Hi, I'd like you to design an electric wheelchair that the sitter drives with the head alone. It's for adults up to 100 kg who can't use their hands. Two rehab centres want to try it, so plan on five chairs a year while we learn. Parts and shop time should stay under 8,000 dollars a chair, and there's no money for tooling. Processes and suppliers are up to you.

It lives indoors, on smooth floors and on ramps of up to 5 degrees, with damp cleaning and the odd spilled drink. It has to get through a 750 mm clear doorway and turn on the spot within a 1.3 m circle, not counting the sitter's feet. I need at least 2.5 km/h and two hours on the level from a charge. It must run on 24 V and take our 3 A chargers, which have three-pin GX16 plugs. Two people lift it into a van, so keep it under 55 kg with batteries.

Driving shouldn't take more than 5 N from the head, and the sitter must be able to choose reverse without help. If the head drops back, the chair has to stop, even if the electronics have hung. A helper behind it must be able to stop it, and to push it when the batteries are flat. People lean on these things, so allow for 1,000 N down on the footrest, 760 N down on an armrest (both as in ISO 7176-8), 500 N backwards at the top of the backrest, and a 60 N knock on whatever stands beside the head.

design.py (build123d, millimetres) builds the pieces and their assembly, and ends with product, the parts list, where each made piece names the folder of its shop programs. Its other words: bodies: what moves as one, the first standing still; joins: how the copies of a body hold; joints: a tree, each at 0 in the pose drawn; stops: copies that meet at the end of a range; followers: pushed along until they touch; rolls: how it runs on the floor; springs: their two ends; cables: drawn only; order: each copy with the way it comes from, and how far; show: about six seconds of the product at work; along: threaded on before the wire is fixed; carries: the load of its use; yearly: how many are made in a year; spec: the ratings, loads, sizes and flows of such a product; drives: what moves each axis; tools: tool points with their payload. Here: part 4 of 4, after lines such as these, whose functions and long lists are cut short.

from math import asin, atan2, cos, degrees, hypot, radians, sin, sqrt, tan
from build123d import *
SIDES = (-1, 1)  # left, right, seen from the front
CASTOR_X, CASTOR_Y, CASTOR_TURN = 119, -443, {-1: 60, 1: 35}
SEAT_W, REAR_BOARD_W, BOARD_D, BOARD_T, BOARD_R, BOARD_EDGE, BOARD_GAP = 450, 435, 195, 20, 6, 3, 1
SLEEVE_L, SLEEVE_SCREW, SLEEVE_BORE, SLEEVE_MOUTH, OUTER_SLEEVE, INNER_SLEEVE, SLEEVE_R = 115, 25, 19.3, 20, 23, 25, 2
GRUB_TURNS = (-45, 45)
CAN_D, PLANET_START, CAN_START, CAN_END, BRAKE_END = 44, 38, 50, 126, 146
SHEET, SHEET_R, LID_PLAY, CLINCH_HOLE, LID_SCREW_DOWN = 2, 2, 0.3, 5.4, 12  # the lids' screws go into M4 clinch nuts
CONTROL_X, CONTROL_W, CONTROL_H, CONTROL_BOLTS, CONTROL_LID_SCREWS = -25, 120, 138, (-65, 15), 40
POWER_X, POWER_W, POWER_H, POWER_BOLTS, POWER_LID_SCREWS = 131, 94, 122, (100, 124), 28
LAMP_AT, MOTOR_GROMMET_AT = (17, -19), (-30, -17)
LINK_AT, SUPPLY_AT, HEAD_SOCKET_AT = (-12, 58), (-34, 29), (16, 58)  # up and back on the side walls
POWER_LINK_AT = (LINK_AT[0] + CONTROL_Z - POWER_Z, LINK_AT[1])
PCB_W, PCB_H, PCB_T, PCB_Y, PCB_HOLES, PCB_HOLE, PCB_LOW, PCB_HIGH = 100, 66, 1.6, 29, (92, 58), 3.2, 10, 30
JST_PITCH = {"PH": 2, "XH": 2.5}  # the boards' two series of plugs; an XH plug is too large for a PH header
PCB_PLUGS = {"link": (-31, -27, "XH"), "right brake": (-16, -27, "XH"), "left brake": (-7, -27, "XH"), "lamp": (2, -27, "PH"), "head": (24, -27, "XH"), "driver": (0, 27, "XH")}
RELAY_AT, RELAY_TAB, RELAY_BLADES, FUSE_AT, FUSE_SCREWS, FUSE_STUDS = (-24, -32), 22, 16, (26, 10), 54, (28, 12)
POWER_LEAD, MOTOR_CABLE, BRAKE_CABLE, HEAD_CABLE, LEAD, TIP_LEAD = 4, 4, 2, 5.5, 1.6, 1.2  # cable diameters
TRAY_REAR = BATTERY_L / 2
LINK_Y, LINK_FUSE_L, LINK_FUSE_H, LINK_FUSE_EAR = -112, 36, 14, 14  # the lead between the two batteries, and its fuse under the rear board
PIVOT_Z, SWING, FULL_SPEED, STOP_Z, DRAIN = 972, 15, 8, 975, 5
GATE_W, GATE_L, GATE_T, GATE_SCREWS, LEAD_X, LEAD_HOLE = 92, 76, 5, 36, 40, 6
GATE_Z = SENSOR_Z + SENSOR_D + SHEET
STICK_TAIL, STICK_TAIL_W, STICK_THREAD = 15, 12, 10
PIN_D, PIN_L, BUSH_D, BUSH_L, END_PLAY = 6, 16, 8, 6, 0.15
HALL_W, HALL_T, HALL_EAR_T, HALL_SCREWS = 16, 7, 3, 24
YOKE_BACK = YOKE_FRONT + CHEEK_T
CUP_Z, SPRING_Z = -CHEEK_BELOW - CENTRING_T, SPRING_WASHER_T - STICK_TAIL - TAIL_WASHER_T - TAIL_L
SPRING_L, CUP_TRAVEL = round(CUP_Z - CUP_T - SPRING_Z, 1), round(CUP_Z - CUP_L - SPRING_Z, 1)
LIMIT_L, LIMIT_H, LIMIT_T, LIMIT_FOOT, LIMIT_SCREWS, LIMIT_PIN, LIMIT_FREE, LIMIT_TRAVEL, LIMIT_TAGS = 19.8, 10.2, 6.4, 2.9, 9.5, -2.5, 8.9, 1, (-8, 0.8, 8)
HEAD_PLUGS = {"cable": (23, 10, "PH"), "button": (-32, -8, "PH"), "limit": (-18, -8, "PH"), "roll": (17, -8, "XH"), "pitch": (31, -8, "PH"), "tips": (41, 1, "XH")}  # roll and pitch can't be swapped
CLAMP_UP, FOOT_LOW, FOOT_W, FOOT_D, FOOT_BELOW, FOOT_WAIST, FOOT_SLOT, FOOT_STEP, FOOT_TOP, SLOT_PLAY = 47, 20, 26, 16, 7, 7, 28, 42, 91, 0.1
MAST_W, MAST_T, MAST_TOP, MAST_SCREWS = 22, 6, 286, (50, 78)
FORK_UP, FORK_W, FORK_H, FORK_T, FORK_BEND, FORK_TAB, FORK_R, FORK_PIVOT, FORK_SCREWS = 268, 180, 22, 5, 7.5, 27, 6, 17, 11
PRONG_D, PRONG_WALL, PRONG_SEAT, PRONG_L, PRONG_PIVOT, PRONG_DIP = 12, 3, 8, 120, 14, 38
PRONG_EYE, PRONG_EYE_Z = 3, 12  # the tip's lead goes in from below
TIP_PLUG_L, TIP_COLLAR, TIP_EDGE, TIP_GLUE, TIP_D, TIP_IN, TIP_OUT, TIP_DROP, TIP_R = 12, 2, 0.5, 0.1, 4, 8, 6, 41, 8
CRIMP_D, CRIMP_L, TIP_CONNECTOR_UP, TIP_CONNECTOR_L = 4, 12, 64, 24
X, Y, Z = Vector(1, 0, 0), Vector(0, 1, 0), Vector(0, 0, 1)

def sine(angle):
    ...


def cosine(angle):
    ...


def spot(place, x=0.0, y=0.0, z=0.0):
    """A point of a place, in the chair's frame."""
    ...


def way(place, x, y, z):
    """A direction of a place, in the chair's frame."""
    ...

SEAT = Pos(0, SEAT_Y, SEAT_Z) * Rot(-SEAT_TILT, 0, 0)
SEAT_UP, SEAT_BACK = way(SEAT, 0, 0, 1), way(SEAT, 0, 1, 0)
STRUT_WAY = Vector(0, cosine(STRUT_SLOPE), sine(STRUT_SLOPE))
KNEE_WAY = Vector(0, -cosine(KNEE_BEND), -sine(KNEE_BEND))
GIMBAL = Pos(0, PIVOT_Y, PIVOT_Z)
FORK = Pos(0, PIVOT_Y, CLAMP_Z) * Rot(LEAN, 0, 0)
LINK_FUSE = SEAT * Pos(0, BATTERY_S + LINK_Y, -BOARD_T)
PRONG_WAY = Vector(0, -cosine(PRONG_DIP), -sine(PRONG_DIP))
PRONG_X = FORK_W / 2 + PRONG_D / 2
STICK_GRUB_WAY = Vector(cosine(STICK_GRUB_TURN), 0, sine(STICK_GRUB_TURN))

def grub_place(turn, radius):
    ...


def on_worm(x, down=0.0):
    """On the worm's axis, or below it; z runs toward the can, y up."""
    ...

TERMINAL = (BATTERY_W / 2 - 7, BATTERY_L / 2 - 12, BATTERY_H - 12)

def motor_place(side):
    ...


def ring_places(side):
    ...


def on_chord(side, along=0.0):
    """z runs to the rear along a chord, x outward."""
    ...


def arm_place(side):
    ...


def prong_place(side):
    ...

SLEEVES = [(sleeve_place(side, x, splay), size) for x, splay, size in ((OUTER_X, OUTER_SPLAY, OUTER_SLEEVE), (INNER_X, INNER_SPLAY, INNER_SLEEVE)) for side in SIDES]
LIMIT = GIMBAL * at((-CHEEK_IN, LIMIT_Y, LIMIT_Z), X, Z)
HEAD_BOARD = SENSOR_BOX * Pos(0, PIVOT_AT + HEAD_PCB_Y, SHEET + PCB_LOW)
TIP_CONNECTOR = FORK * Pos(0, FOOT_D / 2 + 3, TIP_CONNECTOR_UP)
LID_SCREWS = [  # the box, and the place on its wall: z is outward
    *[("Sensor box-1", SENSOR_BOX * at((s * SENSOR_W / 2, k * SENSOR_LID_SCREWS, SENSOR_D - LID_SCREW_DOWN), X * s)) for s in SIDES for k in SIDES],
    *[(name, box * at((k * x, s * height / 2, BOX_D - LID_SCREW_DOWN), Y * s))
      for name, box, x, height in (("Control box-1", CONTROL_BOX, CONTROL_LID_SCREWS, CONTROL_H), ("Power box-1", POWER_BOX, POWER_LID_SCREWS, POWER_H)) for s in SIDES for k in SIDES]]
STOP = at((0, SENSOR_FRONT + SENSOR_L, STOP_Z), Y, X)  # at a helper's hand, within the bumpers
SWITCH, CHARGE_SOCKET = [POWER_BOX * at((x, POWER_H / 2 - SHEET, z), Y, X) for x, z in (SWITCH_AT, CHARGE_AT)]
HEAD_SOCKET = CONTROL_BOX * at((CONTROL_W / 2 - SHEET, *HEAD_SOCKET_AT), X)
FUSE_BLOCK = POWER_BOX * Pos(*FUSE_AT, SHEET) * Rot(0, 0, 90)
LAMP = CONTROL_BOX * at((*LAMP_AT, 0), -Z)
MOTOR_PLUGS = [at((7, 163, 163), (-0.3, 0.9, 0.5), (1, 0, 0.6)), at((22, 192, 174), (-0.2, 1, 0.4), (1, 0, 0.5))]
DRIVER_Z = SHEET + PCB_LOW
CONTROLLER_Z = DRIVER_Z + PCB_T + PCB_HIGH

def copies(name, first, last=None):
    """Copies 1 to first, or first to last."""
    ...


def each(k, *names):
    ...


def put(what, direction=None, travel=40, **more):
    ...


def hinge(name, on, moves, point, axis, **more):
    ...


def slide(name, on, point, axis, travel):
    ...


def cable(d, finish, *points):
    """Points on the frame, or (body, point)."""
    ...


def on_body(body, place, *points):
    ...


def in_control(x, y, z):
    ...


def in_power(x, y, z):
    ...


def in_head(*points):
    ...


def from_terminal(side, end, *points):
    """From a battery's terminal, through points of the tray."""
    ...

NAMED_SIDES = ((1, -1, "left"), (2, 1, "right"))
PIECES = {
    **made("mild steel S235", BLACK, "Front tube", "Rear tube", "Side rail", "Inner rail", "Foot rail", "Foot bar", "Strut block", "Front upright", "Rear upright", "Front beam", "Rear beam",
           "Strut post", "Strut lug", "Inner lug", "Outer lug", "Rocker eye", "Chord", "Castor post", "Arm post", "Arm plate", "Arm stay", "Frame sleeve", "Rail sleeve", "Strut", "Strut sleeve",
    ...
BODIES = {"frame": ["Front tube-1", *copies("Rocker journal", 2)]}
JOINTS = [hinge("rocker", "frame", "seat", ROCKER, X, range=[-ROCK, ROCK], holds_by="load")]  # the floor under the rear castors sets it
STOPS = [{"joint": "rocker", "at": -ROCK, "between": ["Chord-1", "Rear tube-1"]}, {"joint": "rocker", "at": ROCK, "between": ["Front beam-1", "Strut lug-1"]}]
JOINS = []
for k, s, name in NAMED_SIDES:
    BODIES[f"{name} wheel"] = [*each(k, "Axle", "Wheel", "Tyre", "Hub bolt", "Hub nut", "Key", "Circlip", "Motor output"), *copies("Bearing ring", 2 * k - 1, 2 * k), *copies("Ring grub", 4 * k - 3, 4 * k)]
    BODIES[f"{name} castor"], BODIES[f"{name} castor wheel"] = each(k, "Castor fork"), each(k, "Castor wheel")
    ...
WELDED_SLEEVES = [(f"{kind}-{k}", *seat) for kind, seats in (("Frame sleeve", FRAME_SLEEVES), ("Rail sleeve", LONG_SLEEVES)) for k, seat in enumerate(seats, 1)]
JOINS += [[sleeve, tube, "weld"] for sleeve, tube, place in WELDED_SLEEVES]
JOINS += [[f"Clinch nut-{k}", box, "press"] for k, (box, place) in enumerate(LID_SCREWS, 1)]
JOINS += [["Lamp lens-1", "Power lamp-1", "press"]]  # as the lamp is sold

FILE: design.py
JOINS += [[f"Bush-{k}", seat, "press"] for k, seat in enumerate(("Bush cheek-1", "Sensor cheek-1", "Yoke-1", "Yoke-1"), 1)]
JOINS += [["Foot dowel-1", "Mast foot-1", "press"]]  # m6 in a reamed hole
BODIES["yoke"] = [*each(1, "Yoke", "Pivot pin", "Sensor pin", "Magnet"), *copies("Pin grub", 2), "Angle sensor-2", *copies("Bush", 3, 4), *copies("Sensor screw", 3, 4)]
BODIES["mast"] = [*each(1, "Stick", "Tail washer", "Tail screw", "Spring washer", "Centring spring", "Mast foot", "Clamp screw", "Clamp nut", "Foot dowel", "Mast", "Crossbar", "Tip connector"),
                  *each(2, "Pivot pin", "Sensor pin", "Magnet"), *copies("Pin grub", 3, 4),
                  *[copy for k in (1, 2) for copy in each(k, "Mast screw", "Crossbar screw", "Crossbar nut", "Prong", "Prong screw", "Prong nut", "Tip plug", "Touch tip", "Tip cap", "Tip crimp")]]
BODIES["centring cup"], BODIES["limit plunger"] = ["Centring cup-1"], ["Limit plunger-1"]
JOINTS += [hinge("mast pitch", "seat", "yoke", GIMBAL.position, X, range=[-SWING, SWING]), hinge("mast roll", "yoke", "mast", GIMBAL.position, Y, range=[-SWING, SWING]),
           slide("centring cup", "mast", spot(GIMBAL, 0, 0, CUP_Z), -Z, CUP_TRAVEL), slide("limit plunger", "seat", spot(LIMIT, LIMIT_PIN, LIMIT_FREE, LIMIT_T / 2), Y, LIMIT_TRAVEL)]
STOPS += [{"joint": joint, "at": s * SWING, "between": ["Stick-1", "Gate-1"]} for joint in ("mast pitch", "mast roll") for s in SIDES]
STOPS += [{"joint": "centring cup", "at": travel, "between": ["Centring cup-1", stop]} for travel, stop in ((0, "Centring plate-1"), (CUP_TRAVEL, "Spring washer-1"))]
FOLLOWERS = [{"joint": "centring cup", "between": ["Centring cup-1", "Centring plate-1"], "toward": -1}, {"joint": "limit plunger", "between": ["Limit plunger-1", "Yoke-1"], "toward": -1}]
SPRINGS = [{"copy": "Centring spring-1", "from": ["mast", list(spot(GIMBAL, 0, 0, SPRING_Z))], "to": ["centring cup", list(spot(GIMBAL, 0, 0, SPRING_Z + SPRING_L))]}]


def both(name, direction, travel=40, count=1):
    """Left copies, then right ones; the direction is that of the right side."""
    return [put(copies(name, count * (k - 1) + 1, count * k), (s * direction.X, direction.Y, direction.Z), travel) for k, s, _ in NAMED_SIDES]


def drive_steps(k, s):
    """The bearings' screws are tightened once the axle has lined them up."""
    out, pair, ears = X * s, (2 * k - 1, 2 * k), (3 * k - 2, 3 * k)
    grubs = [way(place * grub_place(turn, 0), 0, 0, 1) for place in ring_places(s) for turn in GRUB_TURNS]
    return [
        put(f"Motor plate-{k}", -out), put(each(pair[0], "Bearing housing", "Bearing ring"), Z), put(copies("Inner bearing screw", *pair), out, 60),
        put(each(pair[1], "Bearing housing", "Bearing ring"), Z), put(copies("Outer bearing screw", *pair), out, 45), put(copies("Bearing nut", *pair), -out, 15),
        put(each(k, "Wheel", "Tyre"), -Z, 300), put(f"Axle-{k}", out, 240), put(f"Hub bolt-{k}", Z), put(f"Hub nut-{k}", -Z, 15),
        *[put(f"Ring grub-{4 * k - 3 + n}", direction, 10) for n, direction in enumerate(grubs)], put(f"Key-{k}", Z, 10),
        {"group": f"gear motor {k}", "steps": [put(each(k, "Gear head", "Motor can", "Motor brake", "Freewheel handle", "Motor output")),
                                               *[put(each(ear, "Mount rubber", "Mount core"), out, 15) for ear in range(ears[0], ears[1] + 1)]]},
        put(f"@gear motor {k}", -out, 45), put(copies("Motor screw", *ears), path=[list(-out * 60), list(-Z * 150)]), put(f"Circlip-{k}", -out, 10)]


def up_leg(name, sleeve, **more):
    """A sleeve or a seat tube goes on along its own splayed leg of a hoop."""
    return put(name, way(SLEEVES[sleeve - 1][0], 0, 0, -1), SLEEVE_L / 2 + 5, **more)


def sleeve_screws(*numbers):
    return [put([f"Sleeve screw-{k}" for k in numbers], -Y), put([f"Sleeve nut-{k}" for k in numbers], Y, 15)]


def fork_steps(k, s):
    """Each tip is made up on the bench, with its lead crimped on; the lead is drawn through the prong, and the plug glued in behind it."""
    return [put(f"Prong-{k}", X * s), put(f"Prong screw-{k}", X * s), put(f"Prong nut-{k}", -X * s, 10),
            {"group": f"tip {k}", "steps": [put(f"Touch tip-{k}"), put(f"Tip plug-{k}", -PRONG_WAY, 25), put(f"Tip crimp-{k}", -PRONG_WAY, 10), put(f"Tip cap-{k}", -Z, 25)]},
            put(f"@tip {k}", PRONG_WAY, 30)]


def welded_sleeves(*tubes):
    return [put(sleeve, way(place, 0, 0, 1), 45) for sleeve, tube, place in WELDED_SLEEVES if tube.startswith(tubes)]


def clinch_nuts(box):
    return [put(f"Clinch nut-{k}", way(place, 0, 0, -1), 5) for k, (name, place) in enumerate(LID_SCREWS, 1) if name == box]


def lid_screws(box):
    return [put(f"Lid screw-{k}", way(place, 0, 0, 1), 12) for k, (name, place) in enumerate(LID_SCREWS, 1) if name == box]


def put_in(steps):
    return [copy for step in steps for copy in (put_in(step["steps"]) if "group" in step else step["put"]) if not copy.startswith("@")]


BASE_STEPS = [
    # weld the base, coat it, and close its open ends
    put("Front tube-1"), put(copies("Inner rail", 2), Y), put("Rear tube-1", Y), *both("Side rail", X), put(copies("Foot rail", 2), -Y), put("Foot bar-1", Z), *both("Strut block", X),
    put(copies("Strut post", 2), Z), *both("Strut lug", X), put(copies("Inner lug", 2), Z), *both("Outer lug", X), *welded_sleeves("Rear tube", "Side rail", "Inner rail"), put(copies("Tube plug", 11, 12), Z, 15),
    # castors and struts
    *[put(each(k, "Castor plate", "Castor fork", "Castor pedal", "Castor wheel"), -Z) for k in (1, 2)], put(copies("Castor bolt", 6), -Z, 32), put(copies("Castor nut", 6), Z, 25),
    *[{"group": f"{name} strut", "steps": [put(f"Strut-{k}"), put(copies("Strut sleeve", 2 * k - 1, 2 * k), X), put(f"Tube plug-{k + 6}", STRUT_WAY, 20)]} for k, s, name in NAMED_SIDES],
    *[put(f"@{name} strut", -X * s) for k, s, name in NAMED_SIDES], *both("Strut screw", -X, 45), *both("Strut bolt", X, 48), *both("Strut nut", -X, 20),
    # rear boxes
    {"group": "control box", "steps": [
        put("Control box-1"), *clinch_nuts("Control box-1"), put("Grommet-1", -Y, 10), put("Grommet-2", X, 10), put(each(1, "Power lamp", "Lamp lens"), -Y, 25), put("Lamp nut-1", Y, 25),
        put(copies("Low standoff", 4), Y, 70), put(copies("Standoff screw", 4), -Y, 10),
        put("Motor driver-1", Y, 70), put(copies("High standoff", 4), Y, 70), put("Controller board-1", Y), put(copies("Board screw", 4), Y),
        put("Head socket-1", X, 15), put("Head socket nut-1", -X, 15)]},
    {"group": "power box", "steps": [
        put("Power box-1"), *clinch_nuts("Power box-1"), put(copies("Grommet", 3, 4), -X, 10), put(["Main switch-1", "Charge socket-1"], -Z, 30), put(["Switch nut-1", "Socket nut-1"], Z, 30),
        put(["Contactor-1", "Fuse holder-1"], Y, 70), put(copies("Power screw", 3), -Y, 15), put(copies("Power nut", 3), Y, 70), put("Socket cap-1", Z, 10)]},
    put("@control box", Y), put("@power box", Y), put(copies("Box screw", 4), -Y), put(copies("Box nut", 4), Y, 10), put(["Control lid-1", "Power lid-1"], Y),
    *lid_screws("Control box-1"), *lid_screws("Power box-1"),
    # drives
    *drive_steps(1, -1), *drive_steps(2, 1), put(copies("Motor plug", 2), Z),
]
ROCKER_STEPS = [
    # weld the rocker, ream its eyes in line, coat it, and close its open ends
    put("Front beam-1"), put(copies("Front upright", 2), -Z), put(copies("Rocker eye", 2), -Z), put(copies("Chord", 2), Y), put(copies("Castor post", 2), -Z), put(copies("Rear upright", 2), Z),
    put("Rear beam-1", -SEAT_BACK), *both("Arm post", X), put(copies("Arm stay", 2), -Y), put(copies("Arm plate", 2), Z), *welded_sleeves("Front beam", "Rear beam", "Rear upright"),
    put(copies("Tube plug", 2), -Z, 15), put("Tube plug-3", -X, 20), put("Tube plug-4", X, 20), put(copies("Tube plug", 5, 6), SEAT_UP, 20),
    *[put(f"Tube plug-{k + 8}", way(on_chord(s), 0, 0, 1), 20) for k, s, _ in NAMED_SIDES],
    put(["Rocker bush-1", "Rocker bush-4"], X, 15), put(["Rocker bush-2", "Rocker bush-3"], -X, 15), *both("Rocker journal", X),
    *[put(each(k, "Rear castor head", "Rear castor fork", "Rear castor wheel"), -Z, 30) for k in (1, 2)],
]
SEAT_STEPS = [
    # seat, backrest and armrests
    {"group": "inner back", "steps": [put("Inner hoop-1"), *[up_leg(f"Inner {piece}-{k}", k + 2) for piece in ("sleeve", "seat tube") for k in (1, 2)], *sleeve_screws(3, 4, 7, 8),
                                      put(copies("Round plug", 3, 4), -SEAT_BACK, 15)]},
    {"group": "seat frame", "steps": [  # the outer hoop is the jig for the knee tube: the right tube swings in its sleeve onto it
        put("Outer hoop-1"), up_leg("Outer sleeve-1", 1), up_leg("Outer sleeve-2", 2), up_leg("Left seat tube-1", 1), put("Knee tube-1", X),
        up_leg("Right seat tube-1", 2, turn={"at": list(SLEEVES[1][0].position), "axis": list(way(SLEEVES[1][0], 0, 0, 1)), "angle": 4}),
        *sleeve_screws(1, 2, 5, 6), put(copies("Round plug", 2), way(SEAT, *KNEE_WAY), 15), put(copies("Saddle", 2), -Z), put(copies("Saddle screw", 2), -Z)]},
    {"group": "front board", "steps": [put("Front board-1"), put(copies("Seat insert", 4), -SEAT_UP, 15)]},
    {"group": "rear board", "steps": [put("Rear board-1"), put(copies("Seat insert", 5, 8), -SEAT_UP, 15), put("Link fuse-1", -SEAT_UP, 10), put("Fuse screw-1", -SEAT_UP, 40)]},
    put("@inner back", SEAT_UP), put("@seat frame", Z, 80), put("@front board", SEAT_UP), put("@rear board", SEAT_UP),
    put(copies("Front seat bolt", 4), -SEAT_UP, 71), put(copies("Rear seat bolt", 4), -SEAT_UP, 56),
    put(copies("Seat screw", 2), SEAT_UP, 52), put(copies("Seat nut", 2), -SEAT_UP, 15), put("Tube clip-1", -SEAT_UP, 25), put("Clip screw-1", -SEAT_UP, 15),
    put(copies("Knee spacer", 2), -Y), *both("Knee bolt", X, 70), *both("Knee nut", -X, 15),
    put(copies("Arm pad", 2), Z), put(copies("Arm screw", 2), Z), put(copies("Pad screw", 4), -Z),
]
HEAD_STEPS = [
    {"group": "left cheek", "steps": [put("Bush cheek-1"), put("Bush-1", X, 10), put(each(1, "Limit switch", "Limit plunger"), X, 10),
                                      put(copies("Limit washer", 2), -X, 5), put(copies("Limit screw", 2), -X, 25), put(copies("Limit washer", 3, 4), X, 5), put(copies("Limit nut", 2), X, 5)]},
    {"group": "right cheek", "steps": [put("Sensor cheek-1"), put("Bush-2", -X, 10), put("Angle sensor-1", X, 10), put(copies("Sensor screw", 2), X, 10)]},
    *[{"group": group, "steps": [put(f"Sensor pin-{k}"), put(f"Magnet-{k}", axis, 5)]} for k, group, axis in ((1, "pitch pin", X), (2, "roll pin", Y))],
    {"group": "gimbal", "steps": [  # last, the over-travel switch is slid home against a feeler of 0.1 on the cam's dwell, and its screws are tightened from outside
        put("Yoke-1"), *[put(f"Bush-{k + 2}", path=[list(-Y * s * BUSH_L), list(Z * 20)]) for k, s, _ in NAMED_SIDES], put("Pivot pin-1", -X, 20), put("@pitch pin", X, 20), put(copies("Pin grub", 2), Z, 10),
        put("Stick-1", Z, STICK_TAIL + 15), put("Pivot pin-2", -Y, 20), put("@roll pin", Y, 20), put(copies("Pin grub", 3, 4), STICK_GRUB_WAY, 30),
        put("Angle sensor-2", Y, 10), put(copies("Sensor screw", 3, 4), Y, 10), put("@left cheek", -X), put("@right cheek", X), put("Centring plate-1", -Z), put(copies("Centring screw", 4), -Z, 15),
        *[put(f"{piece}-1", -Z) for piece in ("Tail washer", "Centring cup", "Centring spring", "Spring washer", "Tail screw")]]},
    {"group": "gate", "steps": [put("Gate-1"), put(copies("Lead grommet", 2), Z, 10)]},
    {"group": "head unit", "steps": [
        put("Sensor box-1"), *clinch_nuts("Sensor box-1"), put("Head plate-1", -Y), put(copies("Plate screw", 2), -Y), put(copies("Plate nut", 2), Y, 10), put("Gland-1", -Z), put("Gland nut-1", Z, 80),
        put(copies("Low standoff", 5, 8), Z, 80), put(copies("Standoff screw", 5, 8), -Z, 10), put("Head board-1", path=[list(Z * 20), list(-Y * 30), list(Z * 60)]), put(copies("Board screw", 5, 8), Z, 10),
        put(each(1, "Stop button", "Stop head"), Y), put("Stop nut-1", -Y, 15), put("Stop contacts-1", -Y, 15), put("@gimbal", Z, 80), put(copies("Cheek screw", 2), -Y),
        put("Sensor lid-1", Z, 90), put("@gate", Z, 60), put(copies("Gate screw", 4), Z), *lid_screws("Sensor box-1")]},
    put("@head unit", Y), put(copies("Hoop screw", 4), Y), put("Hoop bar-1", -Y), put(copies("Bar screw", 2), -Y), put(copies("Bar nut", 2), Y, 15),
    {"group": "fork", "steps": [
        put("Mast foot-1"), put("Mast-1", -Y), put(copies("Mast screw", 2), way(FORK, 0, -1, 0)), put("Crossbar-1", -Y), put(copies("Crossbar screw", 2), way(FORK, 0, -1, 0)),
        put(copies("Crossbar nut", 2), way(FORK, 0, 1, 0)), *fork_steps(1, -1), *fork_steps(2, 1), put("Tip connector-1", Y)]},
    put("@fork", Z), put("Foot dowel-1", X), put("Clamp screw-1", X), put("Clamp nut-1", -X),
]
BATTERY_STEPS = [
    put("Battery tray-1", path=[list(SEAT_UP * 60), list(SEAT_BACK * 250)]),
    *[put(copies("Tray bolt", 2 * k - 1, 2 * k), path=[list(X * -s * 110), list(-Z * 250)]) for k, s, _ in NAMED_SIDES], *both("Tray nut", X, 15, 2), put(copies("Battery", 2), SEAT_BACK, 200),
    put(copies("Battery strap", 2), in_place="tied"),
]
ORDER = [*BASE_STEPS, {"group": "rocker", "steps": ROCKER_STEPS}, put("@rocker", path=[list(Y * 40 + Z * 40), list(Z * 250)]), *both("Rocker bolt", -X, 60), *both("Rocker nut", X, 12),
         *SEAT_STEPS, *HEAD_STEPS, *BATTERY_STEPS, put("Head plug-1", -X, 15)]
BODIES["seat"] = [copy for copy in put_in(ROCKER_STEPS + SEAT_STEPS + HEAD_STEPS + BATTERY_STEPS) if not any(copy in body for body in BODIES.values())]


def on_board(plug, pin=0.0, up=8.0):
    """Over a plug of the controller board; pins count from the plug's middle."""
    x, y, series = PCB_PLUGS[plug]
    return in_control(x + JST_PITCH[series] * pin, PCB_Y + y, CONTROLLER_Z + PCB_T + up)

def to_board(plug, pin=0.0):
    """The last loop of a lead, over the board's lower edge."""
    return [on_board(plug, pin, 11) - Z * 17, on_board(plug, pin, 18) - Z * 7, on_board(plug, pin, 8), on_board(plug, pin, 1)]


def on_driver(x, before=0.0):
    return in_control(x, PCB_Y - 32 - before, DRIVER_Z + 10)


def link(up, back):
    """Out of the power box and into the control box, through their two grommets."""
    return [*[in_power(POWER_W / 2 + x, POWER_LINK_AT[0] + up, POWER_LINK_AT[1] + back) for x in (-8, 6)], *[in_control(x - CONTROL_W / 2, LINK_AT[0] + up, LINK_AT[1] + back) for x in (-6, 8)]]


def blade(sx, sy, up=0.0):
    """On the contactor: the contacts are the upper pair, the coil the lower."""
    return in_power(RELAY_AT[0] + sx * RELAY_BLADES / 2, RELAY_AT[1] + sy * RELAY_BLADES / 2, SHEET + 33 + up)


def stud(fuse, end):
    """On the fuse block: fuse 1 is the charger's, -1 the controller's; each is fed at its lower end, -1."""
    return spot(FUSE_BLOCK, end * FUSE_STUDS[0] / 2, fuse * FUSE_STUDS[1] / 2, 27)


def switch_tab(side, before=0.0):
    return spot(SWITCH, side * 9.5, 0, -26 - before)


def charge_cup(turn, back=0.0):
    return spot(CHARGE_SOCKET * Rot(0, 0, turn), 0, 3.8, -11.5 - back)


def to_head_board(plug, pin=0.0):
    """Down into a plug of the head board."""
    x, y, series = HEAD_PLUGS[plug]
    return on_body("seat", HEAD_BOARD, *[(x + JST_PITCH[series] * pin, y, z) for z in (15, PCB_T + 2)])


def drive_cables(k, side, name, sag):
    """Motor and brake pairs: from driver and board through the grommet to the white plug, and from there to the gear motor."""
    x, y, plug, terminal_x, motor = MOTOR_GROMMET_AT[0] - side * 2.2, MOTOR_GROMMET_AT[1], MOTOR_PLUGS[k - 1], 21 * (side < 0), motor_place(side)
    from_driver = [on_driver(terminal_x), on_driver(1.25 * terminal_x, 16), in_control(terminal_x - 10, -35, 22), in_control(x + 5, y - 9, 19), in_control(x, y - 1, 3), in_control(x, y - 1, -8)]
    from_board = [*reversed(to_board(f"{name} brake")), in_control(x + 10, y + 2, 34), in_control(x, y + 3, 16), in_control(x, y + 3, 3), in_control(x, y + 3, -8)]
    to_brushes = [spot(motor * on_worm(-CAN_START - 6), 0.87 * out, -0.5 * out) for out in (CAN_D / 2 + 14, CAN_D / 2)]
    to_brake = [spot(motor * on_worm(along), 0.6 * out, -0.8 * out) for along, out in ((-CAN_START - 12, CAN_D / 2 + 9), (12 - CAN_END, CAN_D / 2 + 5), (-CAN_END - 7, CAN_D / 2))]
    return [cable(MOTOR_CABLE, BROWN, *from_driver, spot(plug, 0, -1.5, 22), spot(plug, 0, -1.5, 13)), cable(MOTOR_CABLE, BROWN, spot(plug, 0, -1.5, -13), spot(plug, 0, -1.5, -22), *sag, *to_brushes),
            cable(BRAKE_CABLE, DARK, *from_board, spot(plug, 0, 2.5, 22), spot(plug, 0, 2.5, 13)), cable(BRAKE_CABLE, DARK, spot(plug, 0, 2.5, -13), *[Vector(p) - Z * 5 for p in sag], *to_brake)]


def tip_leads(side):
    """From the head board up through the gate to the connector behind the mast's foot; from there behind mast and crossbar, and down the prong to the tip's crimp."""
    behind, lid = MAST_T - FOOT_D / 2 + 1.5, GATE_Z - PIVOT_Z
    slack = [(25, 51, -17), (-15, 51, -17), (-43, 45, -12)] if side < 0 else [(40, 56, -17), (37, 63, -5), (37, 60, 8), (40, 48, 11)]  # it pays out through the grommet as the mast leans
    in_box = in_head(*slack, (side * 46, 30, 5), (side * 45, 13, 14), (side * LEAD_X, 2, lid - 8), *[(side * LEAD_X, 0, lid + z) for z in (-2, 3, 8)])
    to_connector = [*on_body("mast", FORK, (side * 34, 5, 5), (side * 20, 12, 27)), *on_body("mast", TIP_CONNECTOR, *[(side * x, 0, -TIP_CONNECTOR_L / 2 - z) for x, z in ((4, 8), (2, 0))])]
    from_connector = on_body("mast", TIP_CONNECTOR, *[(side * 2, 0, TIP_CONNECTOR_L / 2 + z) for z in (0, 14)])
    on_mast = on_body("mast", FORK, (side * 6, behind + 2, FOOT_TOP + 40), (side * 6, behind, FORK_UP - 80), (side * 7, behind, FORK_UP - 25), (side * 20, behind, FORK_UP), (side * 60, behind - 2, FORK_UP + 2),
                      (side * (PRONG_X - 12), behind - 3, FORK_UP - 4), (side * (PRONG_X - 1), behind - 9, FORK_UP - 12))
    crimp = PRONG_L - PRONG_PIVOT - TIP_PLUG_L - TIP_IN - CRIMP_L / 2
    in_prong = on_body("mast", prong_place(side), *[(0, y, z) for y, z in ((-11, PRONG_EYE_Z - 6), (-5, PRONG_EYE_Z - 0.3), (-1.5, PRONG_EYE_Z + 2), (-1, PRONG_EYE_Z + 9), (0, 50), (0, crimp))])
    return [cable(TIP_LEAD, COPPER, *reversed(to_head_board("tips", side / 2)), *in_box, *to_connector), cable(TIP_LEAD, COPPER, *from_connector, *on_mast, *in_prong)]


# Rails
#   24 V, 30 A: two 12 V 18 Ah batteries in series, with the fuse in their link > main switch > contactor > motor driver; 4 mm2 leads, minus straight to the driver.
#   24 V control, 2 A fuse: main switch > fuse block > link plug, where a 0.5 A fuse on the controller board feeds the regulator and the lamp (15 mA); 0.5 mm2 leads, 0.22 mm2 to the lamp.
#   24 V safe, 0.9 A: the 2 A fuse > head cable > stop button > over-travel switch > head cable > self-holding relay on the controller board > contactor coil (75 mA), precharge and both brake coils (0.3 A each).
#     Button, switch, a pulled plug or a broken core cuts the drives and lets the brakes fall, whatever the microcontroller does.
#     The relay's coil is fed through its own 2 A contact, so it drops with the loop and stays off. At arming, a transistor driven through a capacitor gives the coil one pulse; a stuck output gives no second one.
#   Precharge: 100 ohm and a diode from the safe rail fill the driver's capacitors before the contactor closes. A bus at the full voltage while the coil is off is a welded contact, and locks the chair.
#   5 V, 0.1 A: the board's step-down regulator > microcontroller, and through the head cable and the head board to both angle sensors and the buzzer.
#   Charging, 24 V 3 A: charge socket > 5 A fuse > battery; its third contact holds the inhibit input low. The frame carries no current.
# Loads and inputs
#   Each motor, 6 A rated: one 20 A channel of the driver, which limits it to 13 A (25 N m), by a pair of 1.5 mm2 through its white plug. PWM, direction and the measured current go by the driver lead;
#     after 3 s at the limit the controller folds back to 6 A.
#   Each brake: a low-side transistor of the board, by a pair of 0.25 mm2 through the same plug. Contactor: a low-side transistor, by the link plug.
#   Pitch and roll sensors, two outputs each, both touch tips and the buzzer: seven lines of the board, by the 12-core head cable. Two outputs that don't add up to 5 V stop the chair. There are no encoders and no fan.
# Commands
#   The head presses the crossbar back for speed, and leans on a prong to steer; the first degree does nothing, and 8 are full speed.
#   However quickly the fork is let go, the controller slows the chair at 1 m/s2 at most.
#   A head that falls back, or is pressed back on purpose, takes the fork past 11 degrees: the over-travel switch stops the chair, and it stays off until it is armed again.
#   The tips count only while the chair stands and the fork has been in its centre seat for a second: the right one arms it and switches it off, the left one chooses reverse for one move.
#   The buzzer answers each tap, and beeps while reverse is chosen. The brakes fall after 2 s at rest; the contactor stays closed while the chair is armed.
RED, DARK, BLUE, GREY, BROWN, COPPER = "red plastic", "black plastic", "blue plastic", "grey plastic", "#4e3b36 plastic", "#a8652f plastic"
BEHIND = TRAY_REAR + 22
CABLES = [
    # battery link, plus and minus; the two leads to the boxes hang in a loop for the rocker
    *[cable(POWER_LEAD, DARK, *from_terminal(s, -1, *[(s * x, y, SHEET + TERMINAL[2]) for x, y in ((156, -100), (125, LINK_Y))]),
            *on_body("seat", LINK_FUSE, *[(s * x, 0, z) for x, z in ((75, -50), (44, -18), (30, -8), (LINK_FUSE_L / 2, -LINK_FUSE_H / 2))])) for s in SIDES],
    cable(POWER_LEAD, RED, *from_terminal(1, 1, (156, BEHIND - 10, 65), (125, BEHIND + 5, 60)), (75, 300, 345), (52, 300, 300), (62, 275, 245), (58, 266, 180),
          in_power(POWER_W / 2 + 8, *SUPPLY_AT), in_power(POWER_W / 2 - 8, *SUPPLY_AT), in_power(24, -22, 29), stud(1, -1)),
    cable(POWER_LEAD, DARK, *from_terminal(-1, 1, (-156, BEHIND - 10, 65), (-110, BEHIND + 5, 60)), (-30, 295, 365), (35, 305, 335), (58, 298, 270), (61, 296, 210), *link(2.5, 2.5)[2:],
          in_control(-33, -22, 52), in_control(-20, -25, 36), on_driver(-17, 13) + Y * 2, on_driver(-17)),
    # main switch, contactor, driver
    cable(POWER_LEAD, RED, stud(1, -1), in_power(6, -1, 27), in_power(-8, 6, 22), switch_tab(1, 15), switch_tab(1)),
    cable(POWER_LEAD, RED, switch_tab(-1), switch_tab(-1, 15), *[in_power(-32, y, z) for y, z in ((8, 24), (4, 34), (4, 52), (0, 62), (-10, 66), (-20, 62))], blade(-1, 1, 17), blade(-1, 1)),
    cable(POWER_LEAD, RED, blade(1, 1), blade(1, 1, 15), in_power(-4, -19, 63), in_power(20, -6, 58), *link(2.5, -2.5), in_control(-38, -19, 47), in_control(-28, -22, 33), on_driver(-25, 11) + Y, on_driver(-25)),
    # control supply, contactor coil and charge socket
    cable(LEAD, RED, switch_tab(-1), switch_tab(-1, 12), in_power(-20, 12, 36), in_power(15, -10, 40), stud(-1, -1)),
    cable(LEAD, RED, stud(-1, 1), in_power(28, 20, 42), in_power(28, 3, 58), *link(-1.5, 4), *to_board("link", -2.5)),
    cable(LEAD, BLUE, blade(-1, -1), blade(-1, -1, 15), in_power(-14, -38, 62), in_power(22, -12, 61), *link(-3, 2), *to_board("link", -0.5)),
    cable(LEAD, GREY, blade(1, -1), blade(1, -1, 15), in_power(2, -36, 58), in_power(26, -13, 57), *link(-4, 0), *to_board("link", 0.5)),
    cable(LEAD, RED, charge_cup(0), charge_cup(0, 8), stud(1, 1)),
    cable(LEAD, DARK, charge_cup(120), charge_cup(120, 10), in_power(20, 10, 52), *link(-3, -2), in_control(-32, -28, 44), on_driver(-17, 16) + Y * 6, on_driver(-17)),
    cable(LEAD, GREY, charge_cup(240), charge_cup(240, 10), in_power(24, 8, 50), *link(-1.5, -4), *to_board("link", 1.5)),
    # within the control box
    cable(LEAD, DARK, on_driver(-17), on_driver(-19, 10) + Y * 6, *to_board("link", -1.5)),
    cable(LEAD, RED, on_driver(-25), on_driver(-25, 10) + Y * 6, *to_board("link", 2.5)),
    cable(3, GREY, on_board("driver", up=1), on_board("driver", up=9), in_control(8, PCB_Y + 29, CONTROLLER_Z + 22), in_control(20, PCB_Y + 35.5, CONTROLLER_Z + 12),
          in_control(20, PCB_Y + 35.5, CONTROLLER_Z - 4), in_control(8, PCB_Y + 30, DRIVER_Z + 19), in_control(0, PCB_Y + 28, DRIVER_Z + 8)),
    *[cable(TIP_LEAD, finish, spot(LAMP, 2 * s, 0, -22), spot(LAMP, 2 * s, 0, -36), *to_board("lamp", s / 2)) for s, finish in zip(SIDES, (RED, DARK))],
    cable(3, GREY, spot(HEAD_SOCKET, 0, 0, -11), on_board("head", 3, 22) + Z * 12, on_board("head", 0, 19) + Z * 3, on_board("head", up=8), on_board("head", up=1)),
    # motors
    *drive_cables(1, -1, "left", [(10, 122, 137), (-14, 75, 130), (-45, 5, 128), (-60, -36, 143)]),
    *drive_cables(2, 1, "right", [(33, 150, 154), (48, 105, 139), (57, 62, 142)]),
    # head unit
    cable(HEAD_CABLE, "black rubber", *on_body("seat", HEAD_BOARD, (0, 0, -PCB_LOW), (0, 0, -40)),
          *[("seat", p) for p in ((14, 315, 825), (30, 285, 740), (62, 275, 680), (72, 275, 560), (60, 276, 455), (40, 290, 400))],
          (-25, 335, 345), (-115, 330, 315), (-160, 298, 262), spot(HEAD_SOCKET, 0, 0, 66) + Z * 5, spot(HEAD_SOCKET, 0, 0, 45)),
    cable(3, GREY, *on_body("seat", HEAD_BOARD, (0, 0, -PCB_LOW), (0, 0, PCB_T), (1, 0, 12), (11, 5, 23)), *to_head_board("cable")),
    cable(2, GREY, *in_head((40, 0, -HALL_W / 2), (41, 3, -17), (41, 22, -21), (34, 37, -19)), *to_head_board("pitch")),
    cable(2, GREY, *on_body("yoke", GIMBAL, (4, YOKE_BACK + HALL_T, -3), (7, YOKE_BACK + HALL_T + 4, -3)), *in_head((14, 34, -4), (18, 39, -14)), *to_head_board("roll")),
    *[cable(TIP_LEAD, BLUE, *on_body("seat", STOP, (-4.4, s * 6.6, -33), (-11, s * 6.6, -35)), *in_head((-15, 40, -12), (-28, 42, -19)), *to_head_board("button", s / 2)) for s in SIDES],
    *[cable(TIP_LEAD, BLUE, *on_body("seat", LIMIT, *[(x, -LIMIT_FOOT - y, LIMIT_T / 2) for y in (6, 11)]), *in_head((-21, 47, -12)), *to_head_board("limit", s)) for s, x in zip(SIDES, LIMIT_TAGS[::2])],
    *[lead for s in SIDES for lead in tip_leads(s)],
]

product = {
    "name": "Head-steered electric wheelchair",
    "yearly": 5,
    "pieces": PIECES,
    "bodies": BODIES,
    "joins": JOINS,
    "joints": JOINTS,
    "stops": STOPS,
    "followers": FOLLOWERS,
    "springs": SPRINGS,
    "drives": [{"joint": f"{name} wheel", "by": each(k, "Gear head", "Motor output"), "rated": 12, "peak": 25, "speed": 300, "brake": True} for k, s, name in NAMED_SIDES],
    "tools": [{"on": "Front board-1", "at": list(spot(SEAT, 0, BOARD_D, 0)), "payload_kg": 100}],
    "rolls": {"along": [0, -1, 0], "wheels": [[f"{name} {joint}", f"{tyre}-{k}"] for k, s, name in NAMED_SIDES
                                              for joint, tyre in (("wheel", "Tyre"), ("castor wheel", "Castor wheel"), ("rear castor wheel", "Rear castor wheel"))]},
    "carries": [{"on": ["Front board-1", "Rear board-1"], "newtons": 980}],
    "cables": CABLES,
    "order": ORDER,
    "show": [
        {"move": {"mast pitch": -FULL_SPEED, "roll": 80, "left castor": CASTOR_TURN[-1], "right castor": CASTOR_TURN[1]}, "seconds": 0.8},
        {"move": {"roll": 500}, "seconds": 0.8},
        {"move": {"mast pitch": -FULL_SPEED / 2, "mast roll": SWING - 1, "roll": 700}, "seconds": 0.9},
        {"move": {"mast roll": 1 - SWING, "roll": 900}, "seconds": 1.1},
        {"move": {"mast roll": 0, "mast pitch": -SWING, "roll": 950}, "seconds": 0.7},
        {"move": {"mast pitch": 0}, "seconds": 0.7},
        {"move": {"mast pitch": -FULL_SPEED / 2, "roll": 850}, "seconds": 1},
    ],
    "spec": {
        "grams": 48000,
        "size": [637, 946, 1298], "volts": 24, "watts": 350, "run_hours": 2,  # 350 W up a ramp of 5 degrees; the hours are on the level, at 130 W
        "loads": [{"on": "Foot bar-1", "newtons": 1000, "way": [0, 0, -1]},  # foot bar and armrest as in ISO 7176-8, for a sitter of 100 kg
                  {"on": "Arm pad-2", "newtons": 760, "way": [sine(15), 0, -cosine(15)], "at": list(arm_place(1).position)},
                  {"on": "Hoop bar-1", "newtons": 500, "way": [0, 1, 0]}, {"on": "Crossbar-1", "newtons": 60, "way": [0, 1, 0], "at": list(spot(FORK, 0, -FOOT_D / 2 - FORK_T, FORK_UP))}]},
}
